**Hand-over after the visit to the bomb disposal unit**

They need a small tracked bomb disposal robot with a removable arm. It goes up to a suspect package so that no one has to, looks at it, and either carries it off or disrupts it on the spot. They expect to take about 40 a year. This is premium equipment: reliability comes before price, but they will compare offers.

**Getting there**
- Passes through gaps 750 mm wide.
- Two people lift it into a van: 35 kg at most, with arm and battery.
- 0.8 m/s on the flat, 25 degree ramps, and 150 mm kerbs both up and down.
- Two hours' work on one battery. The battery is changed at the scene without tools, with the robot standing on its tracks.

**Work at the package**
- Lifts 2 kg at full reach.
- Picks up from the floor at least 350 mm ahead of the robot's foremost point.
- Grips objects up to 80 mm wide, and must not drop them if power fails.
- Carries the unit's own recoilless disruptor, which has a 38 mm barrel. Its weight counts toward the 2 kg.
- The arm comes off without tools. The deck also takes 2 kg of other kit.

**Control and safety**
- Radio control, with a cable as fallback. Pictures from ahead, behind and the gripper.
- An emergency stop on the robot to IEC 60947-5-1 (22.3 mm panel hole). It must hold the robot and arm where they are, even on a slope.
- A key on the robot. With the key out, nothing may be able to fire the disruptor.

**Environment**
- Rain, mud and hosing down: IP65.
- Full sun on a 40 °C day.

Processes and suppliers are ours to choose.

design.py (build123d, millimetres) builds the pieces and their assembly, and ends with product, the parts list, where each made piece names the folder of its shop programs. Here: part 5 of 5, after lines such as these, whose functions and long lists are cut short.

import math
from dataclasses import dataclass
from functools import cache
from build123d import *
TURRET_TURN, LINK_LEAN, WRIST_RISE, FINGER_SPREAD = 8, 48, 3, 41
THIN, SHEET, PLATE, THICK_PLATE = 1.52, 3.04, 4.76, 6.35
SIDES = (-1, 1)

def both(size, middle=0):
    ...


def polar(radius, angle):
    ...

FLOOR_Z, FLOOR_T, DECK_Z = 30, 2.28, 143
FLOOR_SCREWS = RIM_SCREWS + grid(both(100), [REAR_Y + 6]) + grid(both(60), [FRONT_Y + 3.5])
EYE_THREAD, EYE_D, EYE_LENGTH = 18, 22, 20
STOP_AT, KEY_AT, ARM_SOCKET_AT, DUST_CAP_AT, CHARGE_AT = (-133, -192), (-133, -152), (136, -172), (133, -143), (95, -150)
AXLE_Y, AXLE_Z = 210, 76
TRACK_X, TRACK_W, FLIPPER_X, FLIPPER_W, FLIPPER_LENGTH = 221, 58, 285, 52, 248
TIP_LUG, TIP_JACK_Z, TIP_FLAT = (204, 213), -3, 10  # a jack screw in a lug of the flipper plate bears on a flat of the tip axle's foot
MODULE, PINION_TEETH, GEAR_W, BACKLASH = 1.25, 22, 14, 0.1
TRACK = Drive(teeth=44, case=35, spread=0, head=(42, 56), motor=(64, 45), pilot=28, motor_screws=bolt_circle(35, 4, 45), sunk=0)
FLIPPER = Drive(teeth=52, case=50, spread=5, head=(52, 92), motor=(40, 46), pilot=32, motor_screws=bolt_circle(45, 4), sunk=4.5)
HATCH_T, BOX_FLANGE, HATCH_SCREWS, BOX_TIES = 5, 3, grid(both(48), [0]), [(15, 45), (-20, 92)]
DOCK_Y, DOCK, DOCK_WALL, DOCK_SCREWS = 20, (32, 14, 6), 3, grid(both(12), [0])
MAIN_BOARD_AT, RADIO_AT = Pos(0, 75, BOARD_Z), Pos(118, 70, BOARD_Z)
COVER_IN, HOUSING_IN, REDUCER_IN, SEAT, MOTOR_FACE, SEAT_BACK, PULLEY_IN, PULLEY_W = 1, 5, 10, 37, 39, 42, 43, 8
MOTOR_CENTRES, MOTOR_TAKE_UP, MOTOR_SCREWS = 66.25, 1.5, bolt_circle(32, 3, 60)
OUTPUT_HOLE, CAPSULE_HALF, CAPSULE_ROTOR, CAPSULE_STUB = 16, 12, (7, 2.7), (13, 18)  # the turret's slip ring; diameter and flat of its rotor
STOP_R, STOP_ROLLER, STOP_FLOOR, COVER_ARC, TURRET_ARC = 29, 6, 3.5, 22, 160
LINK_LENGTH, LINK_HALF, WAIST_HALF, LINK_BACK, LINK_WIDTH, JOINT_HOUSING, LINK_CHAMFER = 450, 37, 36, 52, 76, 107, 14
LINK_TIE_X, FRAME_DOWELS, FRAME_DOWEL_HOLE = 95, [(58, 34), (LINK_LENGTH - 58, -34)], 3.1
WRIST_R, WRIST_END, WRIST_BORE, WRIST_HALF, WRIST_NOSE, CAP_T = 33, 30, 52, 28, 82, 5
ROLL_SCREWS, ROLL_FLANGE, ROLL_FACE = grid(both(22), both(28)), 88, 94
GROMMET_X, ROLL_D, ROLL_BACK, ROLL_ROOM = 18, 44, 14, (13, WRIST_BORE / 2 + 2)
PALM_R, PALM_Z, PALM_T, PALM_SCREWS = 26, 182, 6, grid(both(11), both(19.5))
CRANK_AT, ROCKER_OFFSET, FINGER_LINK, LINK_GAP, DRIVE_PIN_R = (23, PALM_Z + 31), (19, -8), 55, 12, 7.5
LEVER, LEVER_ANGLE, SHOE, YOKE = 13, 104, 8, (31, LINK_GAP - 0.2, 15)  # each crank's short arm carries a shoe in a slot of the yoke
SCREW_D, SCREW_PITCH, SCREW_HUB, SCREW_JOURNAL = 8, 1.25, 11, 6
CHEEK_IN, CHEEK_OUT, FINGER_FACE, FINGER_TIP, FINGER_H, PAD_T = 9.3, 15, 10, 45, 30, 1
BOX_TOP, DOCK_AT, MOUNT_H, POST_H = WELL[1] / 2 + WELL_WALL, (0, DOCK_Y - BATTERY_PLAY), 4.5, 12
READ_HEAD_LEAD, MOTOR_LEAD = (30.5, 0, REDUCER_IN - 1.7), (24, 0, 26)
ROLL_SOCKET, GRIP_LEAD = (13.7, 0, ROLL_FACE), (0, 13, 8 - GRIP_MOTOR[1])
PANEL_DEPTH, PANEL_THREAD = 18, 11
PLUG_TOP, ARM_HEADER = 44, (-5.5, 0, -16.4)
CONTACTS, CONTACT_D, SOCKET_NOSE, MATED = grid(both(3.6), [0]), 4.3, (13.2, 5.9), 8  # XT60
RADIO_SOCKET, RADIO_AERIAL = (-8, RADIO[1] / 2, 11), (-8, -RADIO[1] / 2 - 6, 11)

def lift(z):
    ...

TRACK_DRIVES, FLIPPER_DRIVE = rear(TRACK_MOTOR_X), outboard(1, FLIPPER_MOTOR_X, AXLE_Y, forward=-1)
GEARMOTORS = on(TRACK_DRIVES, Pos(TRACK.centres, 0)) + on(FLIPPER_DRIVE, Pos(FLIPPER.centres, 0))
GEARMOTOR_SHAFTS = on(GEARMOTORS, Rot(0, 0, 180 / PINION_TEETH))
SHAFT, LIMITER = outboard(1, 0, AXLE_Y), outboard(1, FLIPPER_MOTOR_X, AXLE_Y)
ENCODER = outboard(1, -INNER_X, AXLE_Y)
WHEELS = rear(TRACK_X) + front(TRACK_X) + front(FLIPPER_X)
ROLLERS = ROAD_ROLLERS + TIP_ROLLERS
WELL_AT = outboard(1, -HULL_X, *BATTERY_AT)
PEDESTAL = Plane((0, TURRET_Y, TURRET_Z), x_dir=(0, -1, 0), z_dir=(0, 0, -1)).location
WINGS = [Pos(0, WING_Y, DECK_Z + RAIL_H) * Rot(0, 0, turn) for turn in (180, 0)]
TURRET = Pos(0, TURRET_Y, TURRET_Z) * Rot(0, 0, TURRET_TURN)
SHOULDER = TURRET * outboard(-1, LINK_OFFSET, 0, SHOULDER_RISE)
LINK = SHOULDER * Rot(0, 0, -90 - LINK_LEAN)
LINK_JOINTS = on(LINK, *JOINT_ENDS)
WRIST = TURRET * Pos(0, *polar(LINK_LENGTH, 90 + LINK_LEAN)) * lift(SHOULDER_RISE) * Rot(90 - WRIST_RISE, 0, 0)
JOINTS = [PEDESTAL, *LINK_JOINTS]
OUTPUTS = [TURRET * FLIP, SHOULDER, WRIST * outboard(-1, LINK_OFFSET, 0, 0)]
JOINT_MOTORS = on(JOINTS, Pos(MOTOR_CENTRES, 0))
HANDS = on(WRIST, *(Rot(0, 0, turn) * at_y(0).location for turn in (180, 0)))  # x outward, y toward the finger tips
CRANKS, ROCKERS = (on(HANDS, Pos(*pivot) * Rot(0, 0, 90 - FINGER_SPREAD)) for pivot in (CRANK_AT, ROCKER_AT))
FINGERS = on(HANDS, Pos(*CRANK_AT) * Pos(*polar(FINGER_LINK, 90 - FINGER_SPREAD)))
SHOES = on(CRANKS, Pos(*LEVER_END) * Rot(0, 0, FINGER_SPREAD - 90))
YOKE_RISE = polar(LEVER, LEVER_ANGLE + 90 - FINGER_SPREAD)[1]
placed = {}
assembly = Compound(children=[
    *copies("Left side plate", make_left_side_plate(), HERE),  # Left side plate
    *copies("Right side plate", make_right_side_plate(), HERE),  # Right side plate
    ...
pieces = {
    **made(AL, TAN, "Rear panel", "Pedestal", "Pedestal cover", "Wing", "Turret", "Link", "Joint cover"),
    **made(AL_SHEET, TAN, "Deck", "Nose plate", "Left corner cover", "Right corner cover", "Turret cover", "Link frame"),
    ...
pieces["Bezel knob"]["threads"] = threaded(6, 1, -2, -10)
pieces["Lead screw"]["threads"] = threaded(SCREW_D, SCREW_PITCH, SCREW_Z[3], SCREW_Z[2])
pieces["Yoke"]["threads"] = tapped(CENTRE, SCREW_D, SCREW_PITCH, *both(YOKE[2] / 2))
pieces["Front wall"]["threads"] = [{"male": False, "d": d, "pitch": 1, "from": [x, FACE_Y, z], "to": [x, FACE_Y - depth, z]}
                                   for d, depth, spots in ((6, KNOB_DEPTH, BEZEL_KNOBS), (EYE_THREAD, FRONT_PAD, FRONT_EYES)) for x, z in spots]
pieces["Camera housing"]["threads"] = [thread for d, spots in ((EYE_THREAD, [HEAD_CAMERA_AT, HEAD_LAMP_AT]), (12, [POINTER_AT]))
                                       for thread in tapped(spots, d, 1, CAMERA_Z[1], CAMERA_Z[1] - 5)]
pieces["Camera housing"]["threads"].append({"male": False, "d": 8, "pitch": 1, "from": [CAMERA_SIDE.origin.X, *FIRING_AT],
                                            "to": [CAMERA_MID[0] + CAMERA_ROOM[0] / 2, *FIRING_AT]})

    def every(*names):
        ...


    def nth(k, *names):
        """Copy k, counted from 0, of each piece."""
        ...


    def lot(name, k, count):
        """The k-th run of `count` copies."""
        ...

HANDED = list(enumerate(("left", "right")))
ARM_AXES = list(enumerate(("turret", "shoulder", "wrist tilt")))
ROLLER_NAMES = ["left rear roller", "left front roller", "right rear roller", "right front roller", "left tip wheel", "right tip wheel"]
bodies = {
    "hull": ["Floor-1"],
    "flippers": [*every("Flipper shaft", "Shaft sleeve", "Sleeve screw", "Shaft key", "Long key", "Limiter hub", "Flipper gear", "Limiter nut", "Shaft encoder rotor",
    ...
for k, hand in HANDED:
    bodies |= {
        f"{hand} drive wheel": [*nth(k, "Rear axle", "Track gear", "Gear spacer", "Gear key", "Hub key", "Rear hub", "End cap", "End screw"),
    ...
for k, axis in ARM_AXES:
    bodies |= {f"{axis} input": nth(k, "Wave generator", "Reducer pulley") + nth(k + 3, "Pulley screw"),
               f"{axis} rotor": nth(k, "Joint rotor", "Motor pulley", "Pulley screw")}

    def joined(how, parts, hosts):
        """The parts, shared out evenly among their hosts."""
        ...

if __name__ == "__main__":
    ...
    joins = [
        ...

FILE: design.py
        *joined("glue", every("Tie mount"), ["Floor-1"] * 4 + every("Left side plate", "Right side plate", "Right side plate", "Roll actuator")),
        *joined("glue", every("Tie post"), every("Right side plate", "Right side plate", "Floor", "Pedestal", "Turret")),
    ]

    # ============================================================ motion
    def point(frame, *at):
        return [round(v, 3) for v in (frame * Pos(*at) if at else frame).position]

    def way(frame, x=0, y=0, z=0):
        return [round(v, 6) for v in (frame * Pos(x, y, z)).position - frame.position]

    def hinge(name, carrier, frame, moves=None, **more):
        return {"name": name, "type": "hinge", "on": carrier, "moves": moves or name, "at": point(frame), "axis": way(frame, z=1), **more}

    FORWARD, REDUCTION = [-1, 0, 0], 100
    TURRET_RANGE = both(COVER_ARC + TURRET_ARC, 90 - TURRET_TURN)  # both ends lie abeam, so that the arm slews freely across ahead and astern
    CLOSED = round(FINGER_SPREAD + math.degrees(math.asin((CRANK_AT[0] - FINGER_FACE - PAD_T) / FINGER_LINK)), 1)
    GRIP_TURN = math.floor(360 * (YOKE_RISE - polar(LEVER, LEVER_ANGLE + 90 - FINGER_SPREAD + CLOSED)[1]) / SCREW_PITCH)
    joints = [
        hinge("flippers", "hull", SHAFT),
        hinge("flipper pinion", "hull", GEARMOTORS[2]),
        hinge("turret", "hull", TURRET, range=TURRET_RANGE),
        hinge("turret stop", "hull", TURRET, range=[0, 2 * COVER_ARC]),
        hinge("shoulder", "turret", SHOULDER, "link", range=[LINK_LEAN - 90, LINK_LEAN + 105]),  # from stowed over the deck to below level ahead
        hinge("wrist tilt", "link", OUTPUTS[2], "wrist", range=[-120, 150]),
        hinge("wrist roll", "wrist", WRIST * lift(ROLL_FLANGE), "palm"),
        hinge("grip", "palm", WRIST * lift(PALM_Z), "lead screw", range=[0, GRIP_TURN]),
        {**hinge("yoke", "palm", placed["Yoke"][0]), "type": "slide"},
        *({**hinge(f"{hand} shoe", "yoke", SHOES[k], axis=way(SHOES[k], x=1)), "type": "slide"} for k, hand in HANDED),
        *(hinge(f"{hand} crank", "palm", CRANKS[k]) for k, hand in HANDED),
        {**hinge("clamp knob", "wrist", placed["Clamp knob"][0]), "type": "screw", "pitch": 1, "range": [-2500, 3600], "comes_out": True},
        {**hinge("stop button", "hull", placed["Stop switch"][0]), "type": "slide", "range": [-3, 0], "holds_by": ["Stop switch-1", "Stop mushroom-1"]},
        *(hinge(name, "flippers" if "tip" in name else "hull", frame, axis=FORWARD) for name, frame in zip(ROLLER_NAMES, ROLLERS)),
    ]
    couples = [
        {"follows": "flipper pinion", "drive": "flippers", "ratio": -FLIPPER.teeth / PINION_TEETH, "between": ["Flipper pinion-1", "Flipper gear-1"]},
        {"follows": "yoke", "drive": "grip", "ratio": -SCREW_PITCH / 360, "between": ["Yoke-1", "Lead screw-1"]},
    ]
    drives = [
        # 30 Nm x 52 / 22 less friction; the limiter sets the peak
        {"joint": "flippers", "by": every("Flipper motor", "Flipper motor shaft"), "rated": 60, "peak": 80, "speed": 30, "brake": True},
        {"joint": "wrist roll", "by": every("Roll actuator", "Roll output"), "rated": 2, "peak": 4.8, "speed": 60, "brake": True},
        # 0.6 Nm draws the yoke with 720 N at a friction of 0.15, and each finger presses with 70 N
        {"joint": "grip", "by": every("Grip servo", "Grip servo shaft"), "rated": 0.6, "peak": 0.8, "speed": 600},
    ]
    loops = []
    for k, hand in HANDED:
        track, idler = f"{hand} track", f"{hand} front wheel"
        drive_wheel, front_wheel, flipper_wheel = (lot("Wheel half", k + pair, 2) for pair in (0, 2, 4))
        joints += [hinge(track, "hull", WHEELS[k], f"{hand} drive wheel", axis=FORWARD), hinge(f"{hand} pinion", "hull", GEARMOTORS[k], axis=FORWARD),
                   hinge(idler, "hull", WHEELS[k + 2], axis=FORWARD), hinge(f"{hand} rocker", "palm", ROCKERS[k]),
                   hinge(f"{hand} finger", f"{hand} crank", FINGERS[k])]
        couples += [{"follows": f"{hand} pinion", "drive": track, "ratio": -TRACK.teeth / PINION_TEETH, "between": nth(k, "Pinion", "Track gear")},
                    *({"follows": idler, "drive": track, "between": list(halves), "belt": f"Main belt-{k + 1}"} for halves in zip(front_wheel, drive_wheel)),
                    *({"follows": f"{hand} tip wheel", "drive": idler, "between": [f"Roller-{k + 5}", half], "belt": f"Flipper belt-{k + 1}"} for half in flipper_wheel)]
        couples += [{"follows": ROLLER_NAMES[n], "drive": track, "between": [f"Roller-{n + 1}", drive_wheel[0]], "belt": f"Main belt-{k + 1}"} for n in (2 * k, 2 * k + 1)]
        drives.append({"joint": track, "by": nth(k, "Track motor", "Track motor shaft"), "rated": 6, "peak": 15, "speed": 800, "brake": True})
        loops.append({"between": [f"{hand} rocker", f"{hand} finger"], "at": point(FINGERS[k], *ROCKER_OFFSET), "axis": way(FINGERS[k], z=1)})
        loops.append({"between": [f"{hand} crank", f"{hand} shoe"], "at": point(SHOES[k]), "axis": way(SHOES[k], z=1)})
    for k, axis in ARM_AXES:
        carrier, sense = ("hull", "link", "link")[k], (1, 1, -1)[k]
        joints += [hinge(f"{axis} input", carrier, JOINTS[k] * lift(SEAT)), hinge(f"{axis} rotor", carrier, JOINT_MOTORS[k] * lift(MOTOR_FACE))]
        couples += [{"follows": f"{axis} input", "drive": axis, "ratio": sense * REDUCTION, "between": nth(k, "Wave generator", "Flexspline"), "unit": True},
                    {"follows": f"{axis} rotor", "drive": f"{axis} input", "between": nth(k, "Motor pulley", "Reducer pulley"), "belt": f"Joint belt-{k + 1}"}]
        # 0.17 Nm x 3.5 x 100 at 60 % efficiency; the controller keeps both torques within the reducer's limits
        drives.append({"joint": axis, "by": nth(k, "Joint motor", "Joint rotor"), "rated": 34, "peak": 57, "speed": (30, 20, 45)[k], "brake": True})

    # ============================================================ order of assembly
    def place_of(copy):
        name, _, number = copy.rpartition("-")
        return placed[name][int(number) - 1]

    def start(*names):
        return {"put": list(names)}

    def put(names, direction, travel=60):
        return {"put": [names] if isinstance(names, str) else names, "from": direction, "travel": travel}

    def round_corner(names, frame, *moves):
        return {"put": names, "path": [way(frame, *move) for move in moves]}

    def axially(names, sense=1, travel=30):
        """Copies that come in along their own z, one step for each direction."""
        lots = {}
        for name in names:
            lots.setdefault(tuple(way(place_of(name), z=sense)), []).append(name)
        return [put(batch, list(direction), travel) for direction, batch in lots.items()]

    def in_turn(names, sense=1, travel=60):
        return [step for name in names for step in axially([name], sense, travel)]

    def group(name, *steps):
        return {"group": name, "steps": list(steps)}

    def bearing(kind, k, sense=1):
        return axially(nth(k, f"{kind} bearing inner", f"{kind} bearing outer"), sense)

    def wound(names):
        return {"put": names, "in_place": "wound"}

    def sealed(names):
        """Screws that pass a wall, each after its sealing washer."""
        return axially([name.replace("screw", "washer").replace("bolt", "washer") for name in names]) + axially(names)

    def gear_drive(k, name, case, motor):
        seat = bearing("Axle", k) if k < 2 else []
        return group(name, start(case), *seat, *axially(motor, -1, 70), *axially(lot("Gearmotor screw", k, 4) or every("Flipper motor screw"), travel=60),
                     put(nth(k, "Motor key"), way(GEARMOTOR_SHAFTS[k], x=1), 40), *in_turn([every("Pinion", "Flipper pinion")[k]]), *axially(nth(k, "Pinion screw"), travel=10))

    def hull_side(k, hand):
        """The rear axle is pressed in on the bench, while a tube through the seal's empty seat backs the bearing's inner ring; the seal follows."""
        inboard = way(TRACK_DRIVES[k], z=-1)
        return [
            gear_drive(k, f"{hand} drive", f"Track gear case-{k + 1}", nth(k, "Track motor", "Track motor shaft")),
            group(f"{hand} housing", start(f"Axle housing-{k + 1}"), *bearing("Wheel", k), *axially(nth(k, "Bearing circlip")), put(nth(k, "Rear axle"), inboard, 130),
                  *axially(nth(k, "Axle seal"), travel=80), *axially(lot("Case dowel", k, 2)), wound(nth(k, "Housing O-ring"))),
            group(f"{hand} spindle", start(f"Spindle-{k + 1}"), *axially(nth(k, "Shaft seal"), -1), *bearing("Shaft", k, -1), wound(nth(k, "Spindle O-ring"))),
            group(f"{hand} side", start(f"{hand.title()} side plate-1"), put(f"@{hand} housing", way(TRACK_DRIVES[k], z=1)),
                  put(f"@{hand} spindle", way(TRACK_DRIVES[k], z=1)), *axially(nth(k, "Tension block")),
                  *axially(lot("Flange screw", k, 4) + lot("Flange screw", k + 4, 2)),
                  put(nth(k, "Gear key"), AHEAD, 20), *in_turn(nth(k, "Track gear", "Gear spacer"), -1),
                  put(f"@{hand} drive", inboard), *sealed(lot("Case screw", k, 4)),
                  *axially(lot("Roller axle", k, 2)), *sealed(lot("Axle bolt", k, 2)),
                  *(axially(every("Pinion bush"), -1) + axially(lot("Case dowel", 2, 2)) if k else
                    axially(every("Shaft encoder", "Shaft encoder rotor")) + axially(every("Encoder screw"))
                    + [put("@battery box", inboard), *sealed(every("Hatch screw"))])),
        ]

    def roller(k):
        return group(f"roller {k + 1}", start(f"Roller-{k + 1}"), *bearing("Roller", 2 * k), *axially(nth(k, "Roller spacer")), *bearing("Roller", 2 * k + 1))

    def fit_roller(k):
        return [put(f"@roller {k + 1}", way(ROLLERS[k], z=1)), *in_turn(nth(k, "Roller washer", "Roller screw"), travel=30)]

    def wheel_on(k, sense=1):
        return [*(put(half, way(WHEELS[k], z=sense)) for half in lot("Wheel half", k, 2)[::sense]), *axially(lot("Wheel screw", k, 5), travel=40)]

    def running_gear(k, hand):
        """The slack main belt is looped over the front wheel and slid onto the rear wheel's inner half; the outer half then shuts its rib in.
        Each belt is tensioned by its jack screw, and only then are the case screws or the tip axle's bolt drawn tight."""
        out, (inner, outer) = way(WHEELS[k], z=1), lot("Wheel half", k, 2)
        return [
            group(f"{hand} front wheels", start(f"Front hub-{k + 1}"), *bearing("Hub", 2 * k, -1), *axially(nth(k, "Hub spacer"), travel=100), *bearing("Hub", 2 * k + 1),
                  *wheel_on(k + 2, -1), *wheel_on(k + 4)),
            group(f"{hand} flipper", start(f"Flipper plate-{k + 1}"), *in_turn(nth(k, "Flipper hub", "Tip axle")), *in_turn(nth(k, "Tip washer") + nth(k + 4, "Axle bolt")),
                  *axially(lot("Flipper screw", k, 6)), *fit_roller(k + 4)),
            *fit_roller(2 * k), *fit_roller(2 * k + 1), put(nth(k, "Hub key"), AHEAD, 20), *in_turn(nth(k, "Rear hub", "End cap", "End screw")), put(inner, out),
            put(f"@{hand} front wheels", out, 150), *in_turn(nth(k, "Spindle circlip", "Shaft bush")),
            wound(nth(k, "Main belt")), wound(nth(k, "Main ply")), put(outer, out), *axially(lot("Wheel screw", k, 5), travel=40),
            *in_turn(nth(k, "Jack nut", "Jack screw"), travel=30), put(nth(k, "Shaft key"), AHEAD, 15), put(f"@{hand} flipper", out, 90),
            *in_turn(nth(k + 2, "End cap", "End screw") + nth(k, "Hub screw")), wound(nth(k, "Flipper belt")), wound(nth(k, "Flipper ply")),
            group(f"{hand} tip jack", start(*nth(k, "Tip jack screw")), *axially(nth(k + 2, "Jack nut"), -1, 50)),
            round_corner([f"@{hand} tip jack"], WHEELS[k], (TIP_LUG[0] + TIP_FLAT - FLIPPER_LENGTH - 1, 0, 0), (0, 0, 40)),
        ]

    def drive_set(k, axis):
        cradle = [*in_turn(nth(k - 1, "Motor cradle")), *axially(lot("Motor screw", k, 3))] if k else []
        return [
            group(f"{axis} reducer", start(*nth(k, "Reducer case", "Flexspline", "Wave generator")), *in_turn(nth(k, "Encoder ring", "Read head"), -1),
                  *axially(lot("Read head screw", k, 2))),
            group(f"{axis} motor", start(*nth(k, "Joint motor", "Joint rotor")), *in_turn(nth(k, "Motor pulley", "Pulley screw")), *cradle),
            group(f"{axis} cover", start(every("Pedestal cover", "Joint cover")[k]), *axially(nth(k, "Joint seal"), -1)),
        ]

    def fit_drive_set(k, axis):
        """With the motor slid toward the reducer, the belt is hooked over the small pulley and pushed onto the large one."""
        face = way(JOINTS[k], z=-1)
        return [put(f"@{axis} reducer", face), *axially(lot("Reducer screw", k, 6), travel=40),
                *in_turn(nth(k, "Reducer pulley") + nth(k + 3, "Pulley screw"), travel=30), put(f"@{axis} motor", face),
                *axially(lot("Cradle screw", k - 1, 8) if k else lot("Motor screw", k, 3)), wound(nth(k, "Joint belt")),
                *in_turn(nth(k + 3, "Axis board")), *axially(lot("Board screw", k + 3, 4), travel=50)]

    def finger_links(k, hand):
        near, far = lot("Crank link", k, 2)
        return [group(f"{hand} crank", start(far), *in_turn([*nth(k, "Drive pin", "Shoe pin", "Rocker block", "Shoe"), near])),
                group(f"{hand} rocker", start(f"Rocker block-{k + 3}"), *in_turn(nth(k + 2, "Drive pin") + lot("Finger link", k, 2)))]

    def fit_finger(k, hand):
        return [put(f"@{hand} crank", way(HANDS[k], x=1)), *axially(nth(k, "Pivot pin"), travel=40),
                put(f"@{hand} rocker", way(HANDS[k], x=1)), *axially(nth(k + 2, "Pivot pin"), travel=40),
                put(nth(k, "Finger"), way(HANDS[k], y=1)), *axially(lot("Finger pad", k, 3), travel=10), *axially(lot("Finger pin", k, 2), -1),
                put(lot("Finger clip", k, 2), way(HANDS[k], x=-1), 8)]

    UP, DOWN, AHEAD, ASTERN, LEFT = [0, 0, 1], [0, 0, -1], [0, 1, 0], [0, -1, 0], [-1, 0, 0]
    order = [
        group("battery box", start("Battery box-1"), put("Battery dock-1", LEFT, 140), *axially(every("Dock screw"))),
        *hull_side(0, "left"), *hull_side(1, "right"),
        gear_drive(2, "flipper drive", "Flipper gear case-1", every("Flipper motor", "Flipper motor shaft")),
        group("left shaft", start("Flipper shaft-1"), put("Long key-1", AHEAD)),
        group("right shaft", start("Flipper shaft-2"), put("Long key-3", AHEAD), *in_turn(every("Limiter hub", "Flipper gear", "Limiter nut"), travel=220)),
        group("tail", start("Rear panel-1"), put("Rear window-1", ASTERN), put("Rear camera-1", AHEAD), *sealed(every("Rear camera screw")),
              *axially(every("Handle", "Power switch", "Reset button", "Antenna socket", "Hull vent")), *sealed(every("Handle screw")),
              *axially(["Large panel nut-4", "Reset nut-1", "Small panel nut-2", "Gland nut-2"])),
        group("nose", start("Front wall-1"), *axially(["Camera-1", "Lamp-1", "Lamp-2"]), put("Bezel-1", AHEAD), *axially(every("Bezel screw", "Bezel knob"))),
        group("floor", start("Floor-1"), put(every("Standoff"), DOWN), put(every("Floor beam"), UP),
              *axially(every("Floor screw")[len(FLOOR_SCREWS):])),

        group("hatch", start("Battery hatch-1"), wound(every("Hatch O-ring")), *axially(every("Battery pad")), *axially(every("Hatch plate"), -1)),
        group("deck", start("Deck-1"), put(every("Rail"), UP), *sealed(every("Rail screw")), put("Accessory post-1", ASTERN, 150), *axially(every("Post screw")),
              put(every("Rail plug")[::2], ASTERN, 20), put(every("Rail plug")[1::2], AHEAD, 20),
              put(every("Stop switch", "Stop mushroom"), UP), put(every("Arming switch", "Charge socket", "Arm socket"), UP),
              put(lot("Large panel nut", 0, 3) + nth(0, "Small panel nut"), DOWN)),
        *map(roller, range(len(ROLLERS))),
        start("@right side"), put("@right shaft", LEFT, 200), put("@flipper drive", LEFT, 200), *sealed(lot("Case screw", 2, 4)),
        put("Long key-2", AHEAD), put("Shaft sleeve-1", LEFT), put("@left shaft", LEFT), *axially(every("Sleeve screw")),
        put("@tail", ASTERN), put("@nose", AHEAD), put("@left side", LEFT, 340), *axially(every("Wall screw", "Rotor screw")),
        put("@floor", DOWN), *axially(lot("Floor screw", 0, len(FLOOR_SCREWS)) + lot("Tie mount", 0, 7) + lot("Tie post", 0, 3)),
        put(["Main board-1", "Radio-1", *lot("Axis board", 0, 3)], UP, 120),
        put(lot("Board screw", 0, 12) + lot("Board screw", 4, 6) + every("Radio screw"), UP, 120),
        put("Deck gasket-1", UP), *axially(every("Bevel washer")), put("@deck", UP), *axially(every("Deck screw", "Bevel screw")),
        put("Nose plate-1", AHEAD), *axially(every("Nose screw", "Chin screw")), put(every("Corner spacer"), ASTERN),
        put(every("Left corner cover", "Right corner cover"), ASTERN), *axially(every("Tail screw", "Corner screw")), put("Antenna-1", ASTERN),
        *running_gear(0, "left"), *running_gear(1, "right"),
        *(step for k, axis in ARM_AXES for step in drive_set(k, axis)),
        group("link", start("Link-1"), *axially(every("Vent")), *fit_drive_set(1, "shoulder"), *fit_drive_set(2, "wrist tilt"),
              *axially(every("Frame dowel")), *in_turn(["Link frame-1"]), put("@shoulder cover", way(LINK, z=-1)), put("@wrist tilt cover", way(LINK, z=-1)), *axially(every("Joint cover screw"))),
        *finger_links(0, "left"), *finger_links(1, "right"),
        group("barrel", start("Gripper barrel-1"), *axially(every("Palm dowel", "Diamond pin")), *axially(["Barrel O-ring-1"], -1), *axially(["Barrel O-ring-2"])),
        group("gripper", start("Gripper head-1"), *axially(every("Grip seal"), -1), *axially(every("Grip servo", "Grip servo shaft"), -1, 40),
              *sealed(every("Grip servo screw")), *in_turn(every("Thrust washer", "Lead screw", "Cross pin", "Yoke", "Support washer")), *bearing("Thrust", 0),
              *axially(every("Thrust bridge")), *axially(every("Bridge screw")), *fit_finger(0, "left"), *fit_finger(1, "right")),
        group("roll actuator", start("Roll actuator-1", "Roll output-1"), *axially(["Tie mount-8"])),
        group("camera", start("Camera housing-1"), *axially(["Camera-2", "Lamp-3", "Pointer-1", "Firing socket-1"])),
        group("camera lid", start("Camera lid-1"), *in_turn(["Camera gland-1", "Gland nut-1"])),
        group("ring", start("Disruptor clamp-1"), *axially(every("Clamp knob", "Stem screw")), put("Aiming laser-1", way(WRIST, y=1)), *axially(every("Sight screw"))),
        *(group(f"{hand} wing", start(f"Wing-{k + 1}"), put(nth(k, "Index pin"), DOWN)) for k, hand in HANDED),
        group("arm", start("Pedestal-1"), *fit_drive_set(0, "turret"), *axially([*every("Gland", "Stand pipe"), "Tie post-4"]),
              *axially(every("Pipe screw")), put("@turret cover", UP), *axially(every("Pedestal cover screw")),
              *axially(every("Wing dowel")), *(put(f"@{hand} wing", way(WINGS[k], x=1)) for k, hand in HANDED), *axially(every("Wing screw"), travel=40),
              put("Stop roller-1", UP), put("Turret-1", UP), *axially(lot("Output screw", 0, 6), travel=80), put(every("Slip ring", "Slip ring rotor"), UP, 90),
              put("@link", way(LINK, z=1)), *axially(lot("Output screw", 1, 6), travel=80), put("Tie post-5", UP),
              put("Wrist housing-1", way(WRIST, x=1)), *axially(lot("Output screw", 2, 6), travel=80), *axially(["Grommet-1"], -1),
              put("@roll actuator", way(WRIST, z=1)), *axially(every("Roll screw")),
              put("@camera lid", way(WRIST, y=1)), *axially(every("Camera foot screw")),
              *axially(every("Camera gasket")), put("@camera", way(WRIST, z=1)), *axially(every("Camera lid screw")),
              *axially(every("Wrist cap")), *axially(every("Cap screw")), put("@ring", way(WRIST, x=1)), *axially(every("Clamp screw"), travel=115),
              put("@barrel", way(WRIST, z=1)), *(round_corner(every("Barrel screw")[k::2], WRIST, (0, 0, 15), (side * 40, 0, 0)) for k, side in enumerate(SIDES)),
              put("@gripper", way(WRIST, z=1), 100), *axially(every("Palm screw"), travel=60),
              *in_turn(every("Link cover", "Turret cover", "Pedestal floor")), *axially(every("Link cover screw", "Turret cover screw", "Pedestal floor screw"))),
        put("@arm", UP), *(put(nth(k, "Rail jaw"), way(WINGS[k], x=1), 30) for k, _ in HANDED), *axially(every("Jaw knob", "Arm plug", "Dust cap")),
        put("Battery-1", LEFT, 220), put("@hatch", LEFT, 100), *axially(every("Hatch nut")),
    ]

    # ============================================================ wiring
    # Rails.  BATTERY: 25.2 V pack, 20 A fuse on the main board, charged at 2 A through its own 3 A fuse and diode.
    #         VM: 25.2 V for the bridges, behind relay K1 on the stop button's first contact; it is precharged before K1 closes. Branches are fused
    #         8 A (each track), 5 A (flippers), 4 A (arm) and, on the last axis board, 2 A (roll and grip).
    #         Roll and grip also pass relay K3 on that board, whose coil hangs on SAFE, so that either contact of the stop button cuts them.
    #         SAFE: 25.2 V, 2 A fuse, behind relay K2 on the second contact, for the six spring brakes and the axis boards' logic and gate supplies.
    #         No motor can feed it, so the stop closes the brakes and kills the bridges even downhill or with K1 welded. The reset button restarts.
    #         +12V: 3 A converter behind the power switch and a 2 A fuse; branches fused 1 A (radio), 1 A (hull cameras, lamps) and 0.5 A (head).
    # Drives. Axis boards 1 to 6 (5 A, 12 A peak; J3 motor, Hall sensors and brake, J4 encoder): left track, right track, flippers, turret, shoulder,
    #         wrist tilt. Roll actuator (with its own brake) and grip servo have their own drives, the grip's through the roll actuator's slip ring.
    #         CAN runs from the main board's terminator up the arm to the grip servo's; the three hull drives hang on stubs under 0.25 m.
    # Inputs. Main board J6 radio, J7 front camera and lamps, J8 rear camera, power switch and reset button, J9 stop button and arming key,
    #         J10 charger or tether (on its own RS-485 transceiver and video driver).
    # Turret. All wires cross it in a slip ring: two rings each for VM and GND, and the ground rings between the firing pair and the rest.
    # Head.   Its video and the disruptor's firing pair run from J5 to the camera housing without touching an axis board.
    # Firing. Two relays keep the pair shorted and cut off on both poles. The arming key breaks both the firing current and the relays' coils; each
    #         relay has a controller of its own and is read back by the other, and arming waits 60 s after key and reset. A shot is refused unless
    #         the roll actuator's absolute encoder has the fingers 60 to 120 degrees out of the disruptor's plane.
    MAIN = "Main board-1"

    def header(board, ref, **more):
        return {"board": board, "ref": ref, **more}

    def end(copy, by, frame, at, out, row=None, **more):
        return {"on": copy, "by": by, "at": point(frame, *at), "out": way(frame, *out), **({"row": way(frame, *row)} if row else {}), **more}

    def behind(copy, by, depth, out=(0, 0, -1), **more):
        """The socket or leads at the back of a panel part."""
        return end(copy, by, place_of(copy), (0, 0, -depth), out, (1, 0, 0), **more)

    def eye(copy, **more):
        return behind(copy, "JST PH 3" if "Camera" in copy else "JST PH 2", EYE_LENGTH, **more)

    def tie(copy, bundle):
        frame = place_of(copy)
        return {"tie": copy, "at": point(frame, 0, 0, (POST_H if "post" in copy else MOUNT_H) + bundle / 2), "along": way(frame, x=1)}

    def on_box(k, bundle):
        x, z = BOX_TIES[k]
        return {"tie": "Battery box-1", "at": point(WELL_AT, x, BOX_TOP + MOUNT_H + bundle / 2, z), "along": ASTERN}

    def on_motor(copy, x, bundle, radius=21):
        return {"by": "tape", "on": copy, "at": [x, point(place_of(copy))[1], AXLE_Z + radius + bundle / 2], "along": AHEAD if "Flipper" in copy else ASTERN}

    def gripped(copy, z, sense=-1):
        return {"by": copy, "at": point(place_of(copy), 0, 0, z), "along": way(place_of(copy), z=sense)}

    def bridge(k):
        return {"tie": "Link frame-1", "at": point(LINK_JOINTS[k], LINK_TIE_X, 0, LINK_BACK + PLATE + 2.3), "along": way(LINK, x=1)}

    def led(frame, *spots):
        return [point(frame, *spot) for spot in spots]

    def wired(source, target, cores, pins=None):
        """cores: (net, pin at the source, wire, amps); the target's pins count from 1 unless they are given."""
        return [[net, f"{source}.{pin}", f"{target}.{pins[k] if pins else k + 1}", wire, amps] for k, (net, pin, wire, amps) in enumerate(cores)]

    def pins_of(cores):
        return [core[1] for core in cores]

    def thin(*cores, kind="AWG26 silicone"):
        return [(net, pin, f"{kind} {colour}", amps) for net, pin, colour, amps in cores]

    def power(wire, amps, net="VM"):
        return [(net, 1, f"{wire} red", amps), ("GND", 2, f"{wire} black", amps)]

    def camera(video):
        return thin(("+12V_HULL", 1, "orange", 0.3), ("GND", 2, "black", 0.3), (video, 3, "yellow", 0.02))

    def lamp(plus, minus, rail="+12V"):
        return thin((rail, plus, "orange", 0.2), ("LAMP", minus, "violet", 0.2))

    def harness(name, after, ends, runs, wires=(), holds=None, cables=()):
        return {"name": name, "after": after, "ends": ends, "holds": holds or {}, "runs": runs, "wires": list(wires), "cables": list(cables)}

    def covered(cover, *via):
        return {"via": list(via), "cover": cover}

    CAN = thin(("CANH", 5, "white", 0.05), ("CANL", 6, "blue", 0.05))
    ENCODER_LEADS = thin(("+5V", 1, "red", 0.05), ("GND", 2, "black", 0.05), ("CLOCK", 3, "green", 0.01), ("DATA", 4, "grey", 0.01), kind="AWG28 PTFE")
    SAFE = thin(("SAFE", 7, "brown", 0.5))
    ARM_BUS = power("AWG22 silicone", 3) + CAN + SAFE + thin(("+12V", 3, "orange", 0.3))
    FIRING = thin(("FIRE_A", 9, "red", 0.1), ("FIRE_B", 10, "green", 0.1))  # 2 A for 20 ms
    RINGS = [*power("AWG26 silicone", 1.5) * 2, *ARM_BUS[2:]]
    BUS_RINGS, COAX_RINGS = (1, 2, 3, 8, 5, 6, 7, 4), (12, 11)  # ground on ring 8 and the screen on 11 guard the firing pair on 9 and 10
    HULL_WIRED, PEDESTAL_WIRED = "Radio screw-1", "Tie post-4"

    def video_coax(source, target, pins, source_pins=(7, 8)):
        """Its screen is the head camera's only return, and meets ground on the main board alone."""
        return {"kind": "micro coax 75 ohm, flexible", "d": 1.1, "from": source, "to": target,
                "cores": [[net, str(first), str(second), colour, amps] for (net, colour, amps), first, second in
                          zip((("VIDEO_HEAD", "white", 0.02), ("GND", "black", 0.1)), source_pins, pins)]}

    def motor_leads(wire, amps):
        return [*((net, pin, f"{wire} {colour}", amps) for net, pin, colour in (("U", 1, "yellow"), ("V", 3, "green"), ("W", 5, "blue"))),
                *thin(("SAFE", 2, "brown", 0.2), ("BRAKE", 10, "white", 0.2), ("+5V", 6, "red", 0.02), ("GND", 4, "black", 0.02), ("HALL_A", 7, "orange", 0.01),
                      ("HALL_B", 8, "violet", 0.01), ("HALL_C", 9, "grey", 0.01), kind="AWG26 PTFE")]

    harnesses = [
        harness("Battery", HULL_WIRED, {"main": header(MAIN, "J1"), "dock": behind("Battery dock-1", "solder", -DOCK[2] - DOCK_WALL, UP, pitch=2 * CONTACTS[1][0])},
                [["main", 160, [52, 50, 96], [25, 8, 106], "dock"]],
                wired("main", "dock", [("GND", 1, "AWG12 silicone black", 15), ("BATTERY", 2, "AWG12 silicone red", 15)])),
        harness("Radio", HULL_WIRED, {"main": header(MAIN, "J6"), "radio": end("Radio-1", "JST PH 6", RADIO_AT, RADIO_SOCKET, AHEAD, (1, 0, 0))},
                [covered("twisted", "main", 105, [68, 118, 72], [100, 132, 56], "radio")],
                wired("main", "radio", thin(("+12V_RADIO", 1, "orange", 0.5), ("GND", 2, "black", 0.5), ("TO_RADIO", 3, "green", 0.01), ("FROM_RADIO", 4, "grey", 0.01),
                                            ("VIDEO_RADIO", 5, "yellow", 0.02), ("GND", 6, "black", 0.02)))),
        harness("Aerial", HULL_WIRED, {"radio": end("Radio-1", "SMA", RADIO_AT, RADIO_AERIAL, ASTERN), "panel": behind("Antenna socket-1", "SMA", PANEL_DEPTH)},
                [["radio", 46, "floor", 180, "motor", 65, "panel"]], holds={"floor": tie("Tie mount-3", 2.5), "motor": on_motor("Track motor-2", 90, 1)},
                cables=[{"kind": "coax RG316", "d": 2.5, "from": "radio", "to": "panel", "amps": 0.1}]),
        harness("Nose", HULL_WIRED, {"main": header(MAIN, "J7"), **{name: eye(copy) for name, copy in
                                                                    (("camera", "Camera-1"), ("right", "Lamp-1"), ("left", "Lamp-2"))}},
                [covered("braid", "main", 95, "motor"),
                 *(covered("twisted", "motor", length, [x, 205, 108], name) for name, length, x in (("camera", 82, 2), ("right", 96, 24), ("left", 102, -18)))],
                wired("main", "camera", camera("VIDEO_FRONT")) + wired("main", "right", lamp(4, 5, "+12V_HULL")) + wired("main", "left", lamp(6, 7, "+12V_HULL")),
                {"motor": on_motor("Flipper motor-1", 6, 4.4, 20)}),
        harness("Tail", HULL_WIRED, {"main": header(MAIN, "J8"), "camera": behind("Rear camera-1", "lead", 18),
                                     "switch": behind("Power switch-1", "JST PH 2", PANEL_DEPTH, keyed="red housing"),
                                     "reset": behind("Reset button-1", "JST PH 2", PANEL_DEPTH, keyed="white housing")},
                [covered("braid", "main", 160, [-70, 52, 105], [-80, 20, 131], "box", 150, "motor"), covered("twisted", "motor", 120, [-30, -198, 116], "camera"),
                 covered("twisted", "motor", 70, "switch"), covered("twisted", "motor", 78, "reset")],
                wired("main", "camera", camera("VIDEO_REAR")) + wired("main", "switch", thin(("STANDBY", 4, "red", 1.2), ("SWITCHED", 5, "brown", 1.2)))
                + wired("main", "reset", thin(("RESET", 6, "green", 0.01), ("GND", 7, "grey", 0.01))),
                {"box": on_box(1, 4.4), "motor": on_motor("Track motor-1", -88, 4.4)}),
        harness("Stop and key", HULL_WIRED, {"main": header(MAIN, "J9"), "stop": behind("Stop switch-1", "JST PH 4", PANEL_DEPTH, keyed="red housing"),
                                             "key": behind("Arming switch-1", "solder", PANEL_DEPTH)},
                [covered("braid", "main", 150, [-90, 62, 105], "box", 110, [-140, -50, 128], "wall"), covered("twisted", "wall", 175, [-110, -130, 110], [-105, -185, 108], "stop"),
                 covered("twisted", "wall", 120, [-135, -120, 95], [-118, -140, 104], "key")],
                wired("main", "stop", thin(("SWITCHED", 1, "red", 0.05), ("COIL", 2, "brown", 0.05), ("SWITCHED", 3, "orange", 0.05), ("SAFE_COIL", 4, "grey", 0.05)))
                + wired("main", "key", thin(("KEYED_FIRE", 5, "white", 0.1), ("SAFE", 6, "blue", 0.1), ("SAFE", 7, "yellow", 0.02), ("KEYED_COILS", 8, "green", 0.02))),
                {"box": on_box(0, 4.6), "wall": tie("Tie mount-5", 4.6)}),
        harness("Arm socket", HULL_WIRED, {"main": header(MAIN, "J5", keyed="white band"),
                                           "socket": end("Arm socket-1", "Micro-Fit 2x5", place_of("Arm socket-1"), ARM_HEADER, LEFT, AHEAD, keyed="white band")},
                [covered("braid", "main", 170, [60, 26, 74], [135, 30, 108], "post", 81, "wall", 140, [125, -120, 112], [100, -155, 120], "socket")],
                wired("main", "socket", power("AWG22 silicone", 4, "VM_ARM>VM") + thin(("+12V_ARM>+12V", 3, "orange", 0.3), ("SAFE", 4, "brown", 0.8)) + CAN)
                + wired("main", "socket", FIRING, pins_of(FIRING)),
                {"post": tie("Tie post-1", 5.4), "wall": tie("Tie mount-6", 5.4)}, [video_coax("main", "socket", (7, 8))]),
        harness("Charger and tether", HULL_WIRED, {"main": header(MAIN, "J10"), "socket": behind("Charge socket-1", "solder", PANEL_DEPTH, pitch=1.5)},
                [covered("twisted", "main", 195, [70, 90, 85], "post", 81, "wall", 135, [120, -110, 95], [85, -128, 100], "socket")],
                wired("main", "socket", thin(("CHARGER", 4, "red", 2), ("GND", 1, "black", 2), kind="AWG24 silicone")
                      + thin(("TETHER_A", 2, "white", 0.05), ("TETHER_B", 3, "blue", 0.05), ("VIDEO_TETHER", 6, "yellow", 0.02), ("GND", 5, "black", 0.02))),
                {"post": tie("Tie post-2", 3.6), "wall": tie("Tie mount-7", 3.6)}),
        harness("Flipper encoder", HULL_WIRED, {"board": header("Axis board-3", "J4"), "encoder": end("Shaft encoder-1", "lead", ENCODER, (-23, 0, 6), LEFT)},
                [covered("sleeve", "encoder", 70, "floor", 95, [-98, 120, 58], "board")], wired("board", "encoder", ENCODER_LEADS), {"floor": tie("Tie mount-4", 2.8)}),
        harness("Flipper bus", HULL_WIRED, {"main": header(MAIN, "J4", keyed="blue band"), "board": header("Axis board-3", "J1")},
                [covered("twisted", "main", 110, [-82, 38, 86], "board")], wired("main", "board", power("AWG20 silicone", 3, "VM_FLIPPERS>VM") + CAN + SAFE, (1, 2, 5, 6, 7))),
        harness("Flipper motor", HULL_WIRED, {"board": header("Axis board-3", "J3"), "motor": end("Flipper motor-1", "lead", GEARMOTORS[2], FLIPPER.lead, (1, 0, 0))},
                [covered("sleeve", "motor", 75, [-44, 120, 68], "post", 65, [-106, 116, 72], "board")], wired("board", "motor", motor_leads("AWG20 PTFE", 3)),
                {"post": tie("Tie post-3", 4.6)}),
    ]
    for (k, hand), side in zip(HANDED, SIDES):
        board = f"Axis board-{k + 1}"
        harnesses += [
            harness(f"{hand.title()} track bus", HULL_WIRED, {"main": header(MAIN, f"J{k + 2}", keyed=("red band", "green band")[k], amps=8.5), "board": header(board, "J1", amps=8.5)},
                    [covered("twisted", "main", 85, [side * 21, 22, 68], "floor", 100, [side * 30, -72, 70], "board")],
                    wired("main", "board", power("AWG18 silicone", 5, f"VM_{hand.upper()}>VM") + CAN + SAFE, (1, 2, 5, 6, 7)), {"floor": tie(f"Tie mount-{k + 1}", 4.6)}),
            harness(f"{hand.title()} track motor", HULL_WIRED,
                    {"board": header(board, "J3", amps=8.5), "motor": end(f"Track motor-{k + 1}", "lead", GEARMOTORS[k], TRACK.lead, (1, 0, 0))},
                    [covered("sleeve", "motor", 135, [side * 36, -112, 80], [side * 85, -96, 84], "board")],
                    wired("board", "motor", motor_leads("AWG18 PTFE", 5))),
        ]
    for k, axis in ARM_AXES:
        board, frame = f"Axis board-{k + 4}", JOINTS[k]
        fitted = lot("Board screw", k + 3, 4)[0]
        harnesses += [
            harness(f"{axis.capitalize()} motor", fitted,
                    {"board": header(board, "J3"), "motor": end(f"Joint motor-{k + 1}", "lead", JOINT_MOTORS[k], MOTOR_LEAD, (1, 0, 0))},
                    [["motor", 50, *led(frame, (100, 0, 40), (108, 0, 48)), "board"]], wired("board", "motor", motor_leads("AWG22 PTFE", 4))),
            harness(f"{axis.capitalize()} encoder", fitted, {"board": header(board, "J4"), "head": end(f"Read head-{k + 1}", "lead", frame, READ_HEAD_LEAD, (1, 0, 0))},
                    [covered("twisted", "head", 45, "motor", 100, *led(frame, (96, 19, 22), (127, 21, 42)), "board")], wired("board", "head", ENCODER_LEADS),
                    {"motor": {"by": "tape", "on": f"Joint motor-{k + 1}", "at": point(frame, MOTOR_CENTRES, 15, 9.5), "along": way(frame, x=1)}}),
        ]

    def arm_plug(k):
        return end("Arm socket-1", "M17 10", place_of("Arm plug-1"), (both(3)[k], 0, PLUG_TOP), UP if k else (-0.4, 0.4, 1), drawn="Arm plug-1", after="Arm plug-1",
                   keyed="both cables are soldered into the one keyed plug", fitted_in_place=True)

    ARM_CORES = power("AWG20 flex", 4) + thin(("+12V", 3, "orange", 0.3), ("SAFE", 7, "brown", 0.8), ("CANH", 5, "white", 0.05), ("CANL", 6, "blue", 0.05), kind="AWG26 flex")
    harnesses += [
        harness("Arm power", PEDESTAL_WIRED,
                {"plug": arm_plug(0), "jacket": {**gripped("Gland-1", -11), "by": "strip"}, "board": header("Axis board-4", "J1", fitted_in_place=True)},
                [["plug", 250, [112, -148, 202], [45, -75, 194], "gland", 23, "jacket", 49, *led(PEDESTAL, (180, 12, 48), (183, 2, 54)), "board"]],
                wired("board", "jacket", ARM_CORES), {"gland": gripped("Gland-1", 12)},
                [{"kind": "6x0.14 flexible cable", "d": 5.2, "from": "plug", "to": "jacket",
                  "cores": [[net, str(k), str(k), wire.split()[-1] + " 0.5 mm2" * (k < 3), amps] for k, (net, _, wire, amps) in enumerate(ARM_CORES, 1)]}]),
        harness("Link", "Link frame-1", {"lower": header("Axis board-5", "J2", keyed="grey band"), "upper": header("Axis board-6", "J1", keyed="grey band")},
                [covered("twisted", "lower", 110, *led(LINK, (190, 17, 56), (245, 4, 58)), "upper")], wired("lower", "upper", ARM_BUS, pins_of(ARM_BUS))),
        harness("Pedestal", "Slip ring-1",
                {"plug": arm_plug(1), "base": header("Axis board-4", "J2", fitted_in_place=True), "ring": end("Slip ring rotor-1", "lead", PEDESTAL, (0, 0, CAPSULE_STUB[1]), UP)},
                [covered("conduit 3", "plug", 250, [112, -132, 222], [48, -62, 204], "entry"),
                 covered("twisted", "entry", 145, *led(PEDESTAL, (185, -18, 42), (135, -14, 54)), "rear"),
                 ["base", 105, *led(PEDESTAL, (160, 14, 55), (120, 8, 56)), "rear", 125, *led(PEDESTAL, (38, 0, 57.5), (10, 0, 57.5), (0, 0, 45)), "ring"]],
                wired("base", "ring", RINGS, BUS_RINGS) + wired("plug", "ring", FIRING, pins_of(FIRING)),
                {"entry": gripped("Gland-2", 12), "rear": tie("Tie post-4", 4.6)}, [video_coax("plug", "ring", COAX_RINGS)]),
        harness("Arm", "Camera foot screw-1",
                {"ring": end("Slip ring-1", "lead", TURRET, (0, 0, CAPSULE_HALF), UP), "lower": header("Axis board-5", "J1", keyed="yellow band", fitted_in_place=True),
                 "upper": header("Axis board-6", "J2", keyed="orange band", fitted_in_place=True),
                 "roll": end("Roll actuator-1", "JST PH 4", WRIST, (0, 0, ROLL_BACK), DOWN, (1, 0, 0), fitted_in_place=True), "firing": behind("Firing socket-1", "solder", 7),
                 **{name: eye(copy, fitted_in_place=True) for name, copy in (("camera", "Camera-2"), ("lamp", "Lamp-3"), ("pointer", "Pointer-1"))}},
                [["ring", 27, "turret", 192, *led(LINK, (0, 0, 0), (0, 0, 48), (18, 0, 66)), "shoulder"],
                 covered("braid", "shoulder", 112, *led(LINK, (135, -4, 62), (176, -2, 58)), "lower"),
                 covered("twisted", "shoulder", 138, *led(LINK, (160, -16, 64)), "frame", 138, *led(LINK, (290, -16, 64)), "tilt"),
                 covered("braid", "upper", 100, *led(JOINTS[2], (162, 14, 58), (125, 4, 62)), "tilt"),
                 ["tilt", 215, *led(JOINTS[2], (18, 0, 65), (0, 0, 48), (0, 0, 0)), "wrist"],
                 ["wrist", 55, *led(WRIST, (16, 2, 0), (6, -3, -4)), "roll"],
                 covered("sleeve", "wrist", 54, *led(WRIST, (19, 5, -5)), "grommet", 120, *led(WRIST, (14, 18, -54), (4, 48, -34)), "gland"),
                 ["gland", 88, *led(WRIST, (-15, 54, 37), (-16, 42, 30), (-2, 40, 36)), "camera"],
                 ["gland", 90, *led(WRIST, (-6, 64, 36), (4, 74, 28), (20, 72, 34)), "lamp"], ["lamp", 50, *led(WRIST, (2, 72, 36)), "pointer"],
                 covered("twisted", "gland", 95, *led(WRIST, (6, 56, 44), (14, 42, 52), (10, 40, 40)), "firing")],
                wired("lower", "ring", RINGS, BUS_RINGS) + wired("ring", "firing", FIRING)
                + wired("upper", "roll", thin(("VM_AUX", 8, "red", 1), ("GND", 2, "black", 1), kind="AWG24 silicone") + CAN)
                + wired("upper", "camera", thin(("+12V", 3, "orange", 0.1))) + wired("upper", "lamp", lamp(3, 4)) + wired("lamp", "pointer", lamp(1, 2)),
                {"turret": tie("Tie post-5", 4.6), "shoulder": bridge(0), "tilt": bridge(1), "wrist": tie("Tie mount-8", 4.6), "grommet": gripped("Grommet-1", 3 - WRIST_R),
                 "frame": {"by": "tape", "on": "Link frame-1", "at": point(LINK, LINK_LENGTH / 2, -28.7, LINK_BACK + PLATE / 2), "along": way(LINK, x=1)},
                 "gland": gripped("Camera gland-1", 12)}, [video_coax("ring", "camera", (3, 2), COAX_RINGS)]),
        # The servo's leads are long enough to be plugged in through the barrel before that is screwed on.
        harness("Gripper", "Roll screw-1", {"ring": end("Roll output-1", "JST GH 4", WRIST, ROLL_SOCKET, UP, AHEAD),
                                            "servo": end("Grip servo-1", "lead", place_of("Grip servo-1"), GRIP_LEAD, UP)},
                [["ring", 135, *led(WRIST, (14, -2, 145), (10, 10, 164), (-2, 14, 145)), "servo"]],
                wired("ring", "servo", thin(("VM", 1, "red", 0.6), ("GND", 2, "black", 0.6), ("CANH", 3, "white", 0.05), ("CANL", 4, "blue", 0.05), kind="AWG26 PTFE"))),
    ]

    def lanyard(diameter, *points):
        """A cap's cord, through (place on the deck, offset from it, direction)."""
        return {"d": diameter, "finish": "black cord", "through": [["hull", point(Pos(*at, DECK_Z), *off), list(along)] for at, off, along in points]}

    product = {
        "name": "Tracked bomb disposal robot",
        "yearly": 40,
        "pieces": pieces, "bodies": bodies, "joins": joins, "joints": joints, "couples": couples, "loops": loops, "drives": drives, "order": order,
        "harnesses": harnesses,
        "stops": [{"joint": "stop button", "at": -3, "between": ["Stop mushroom-1", "Stop switch-1"]},
                  *({"joint": "turret stop", "at": limit, "between": ["Stop roller-1", "Pedestal cover-1"]} for limit in (0, 2 * COVER_ARC))],
        "followers": [{"joint": "turret stop", "between": ["Stop roller-1", "Turret-1"], "pushed": True}],
        "cables": [lanyard(3.5, (KEY_AT, (12, 0, 14), (1, 0, 0.5)), (KEY_AT, (36, 10, 9), DOWN), (KEY_AT, (13, 3, 2), LEFT)),
                   lanyard(2, (ARM_SOCKET_AT, (-14.5, 0, 2), LEFT), (DUST_CAP_AT, (-21, -12, 8), (0, 1, 0.5)), (DUST_CAP_AT, (-2.5, 0, 10.2), (1, 0, 0))),
                   lanyard(1.5, (CHARGE_AT, (8.5, 0, 12), (1, 0, 0)), (CHARGE_AT, (15, 6, 6), DOWN), (CHARGE_AT, (8.5, 0, 1), LEFT))],
        "tools": [{"on": "Gripper head-1", "at": point(WRIST, 0, 0, CRANK_AT[1] + FINGER_LINK + 15), "payload_kg": 2}],
        "carries": [{"on": every("Rail"), "newtons": 20}],
        "spec": {"grams": 27000, "volts": 25.2, "ip": 65, "run_hours": 2},
        "show": [
            {"move": {"left track": 360, "right track": 360, "flippers": 40, "shoulder": 20, "turret": 60}, "seconds": 1.5},
            {"move": {"flippers": -7, "turret": 180 - TURRET_TURN, "shoulder": 0, "wrist tilt": -30}, "seconds": 1.3},
            {"move": {"shoulder": -35}, "seconds": 1},
            {"move": {"grip": round(0.6 * GRIP_TURN)}, "seconds": 1},
            {"move": {"shoulder": 15, "wrist tilt": -10, "wrist roll": 90, "left track": 0, "right track": 0}, "seconds": 1.6},
        ],
    }
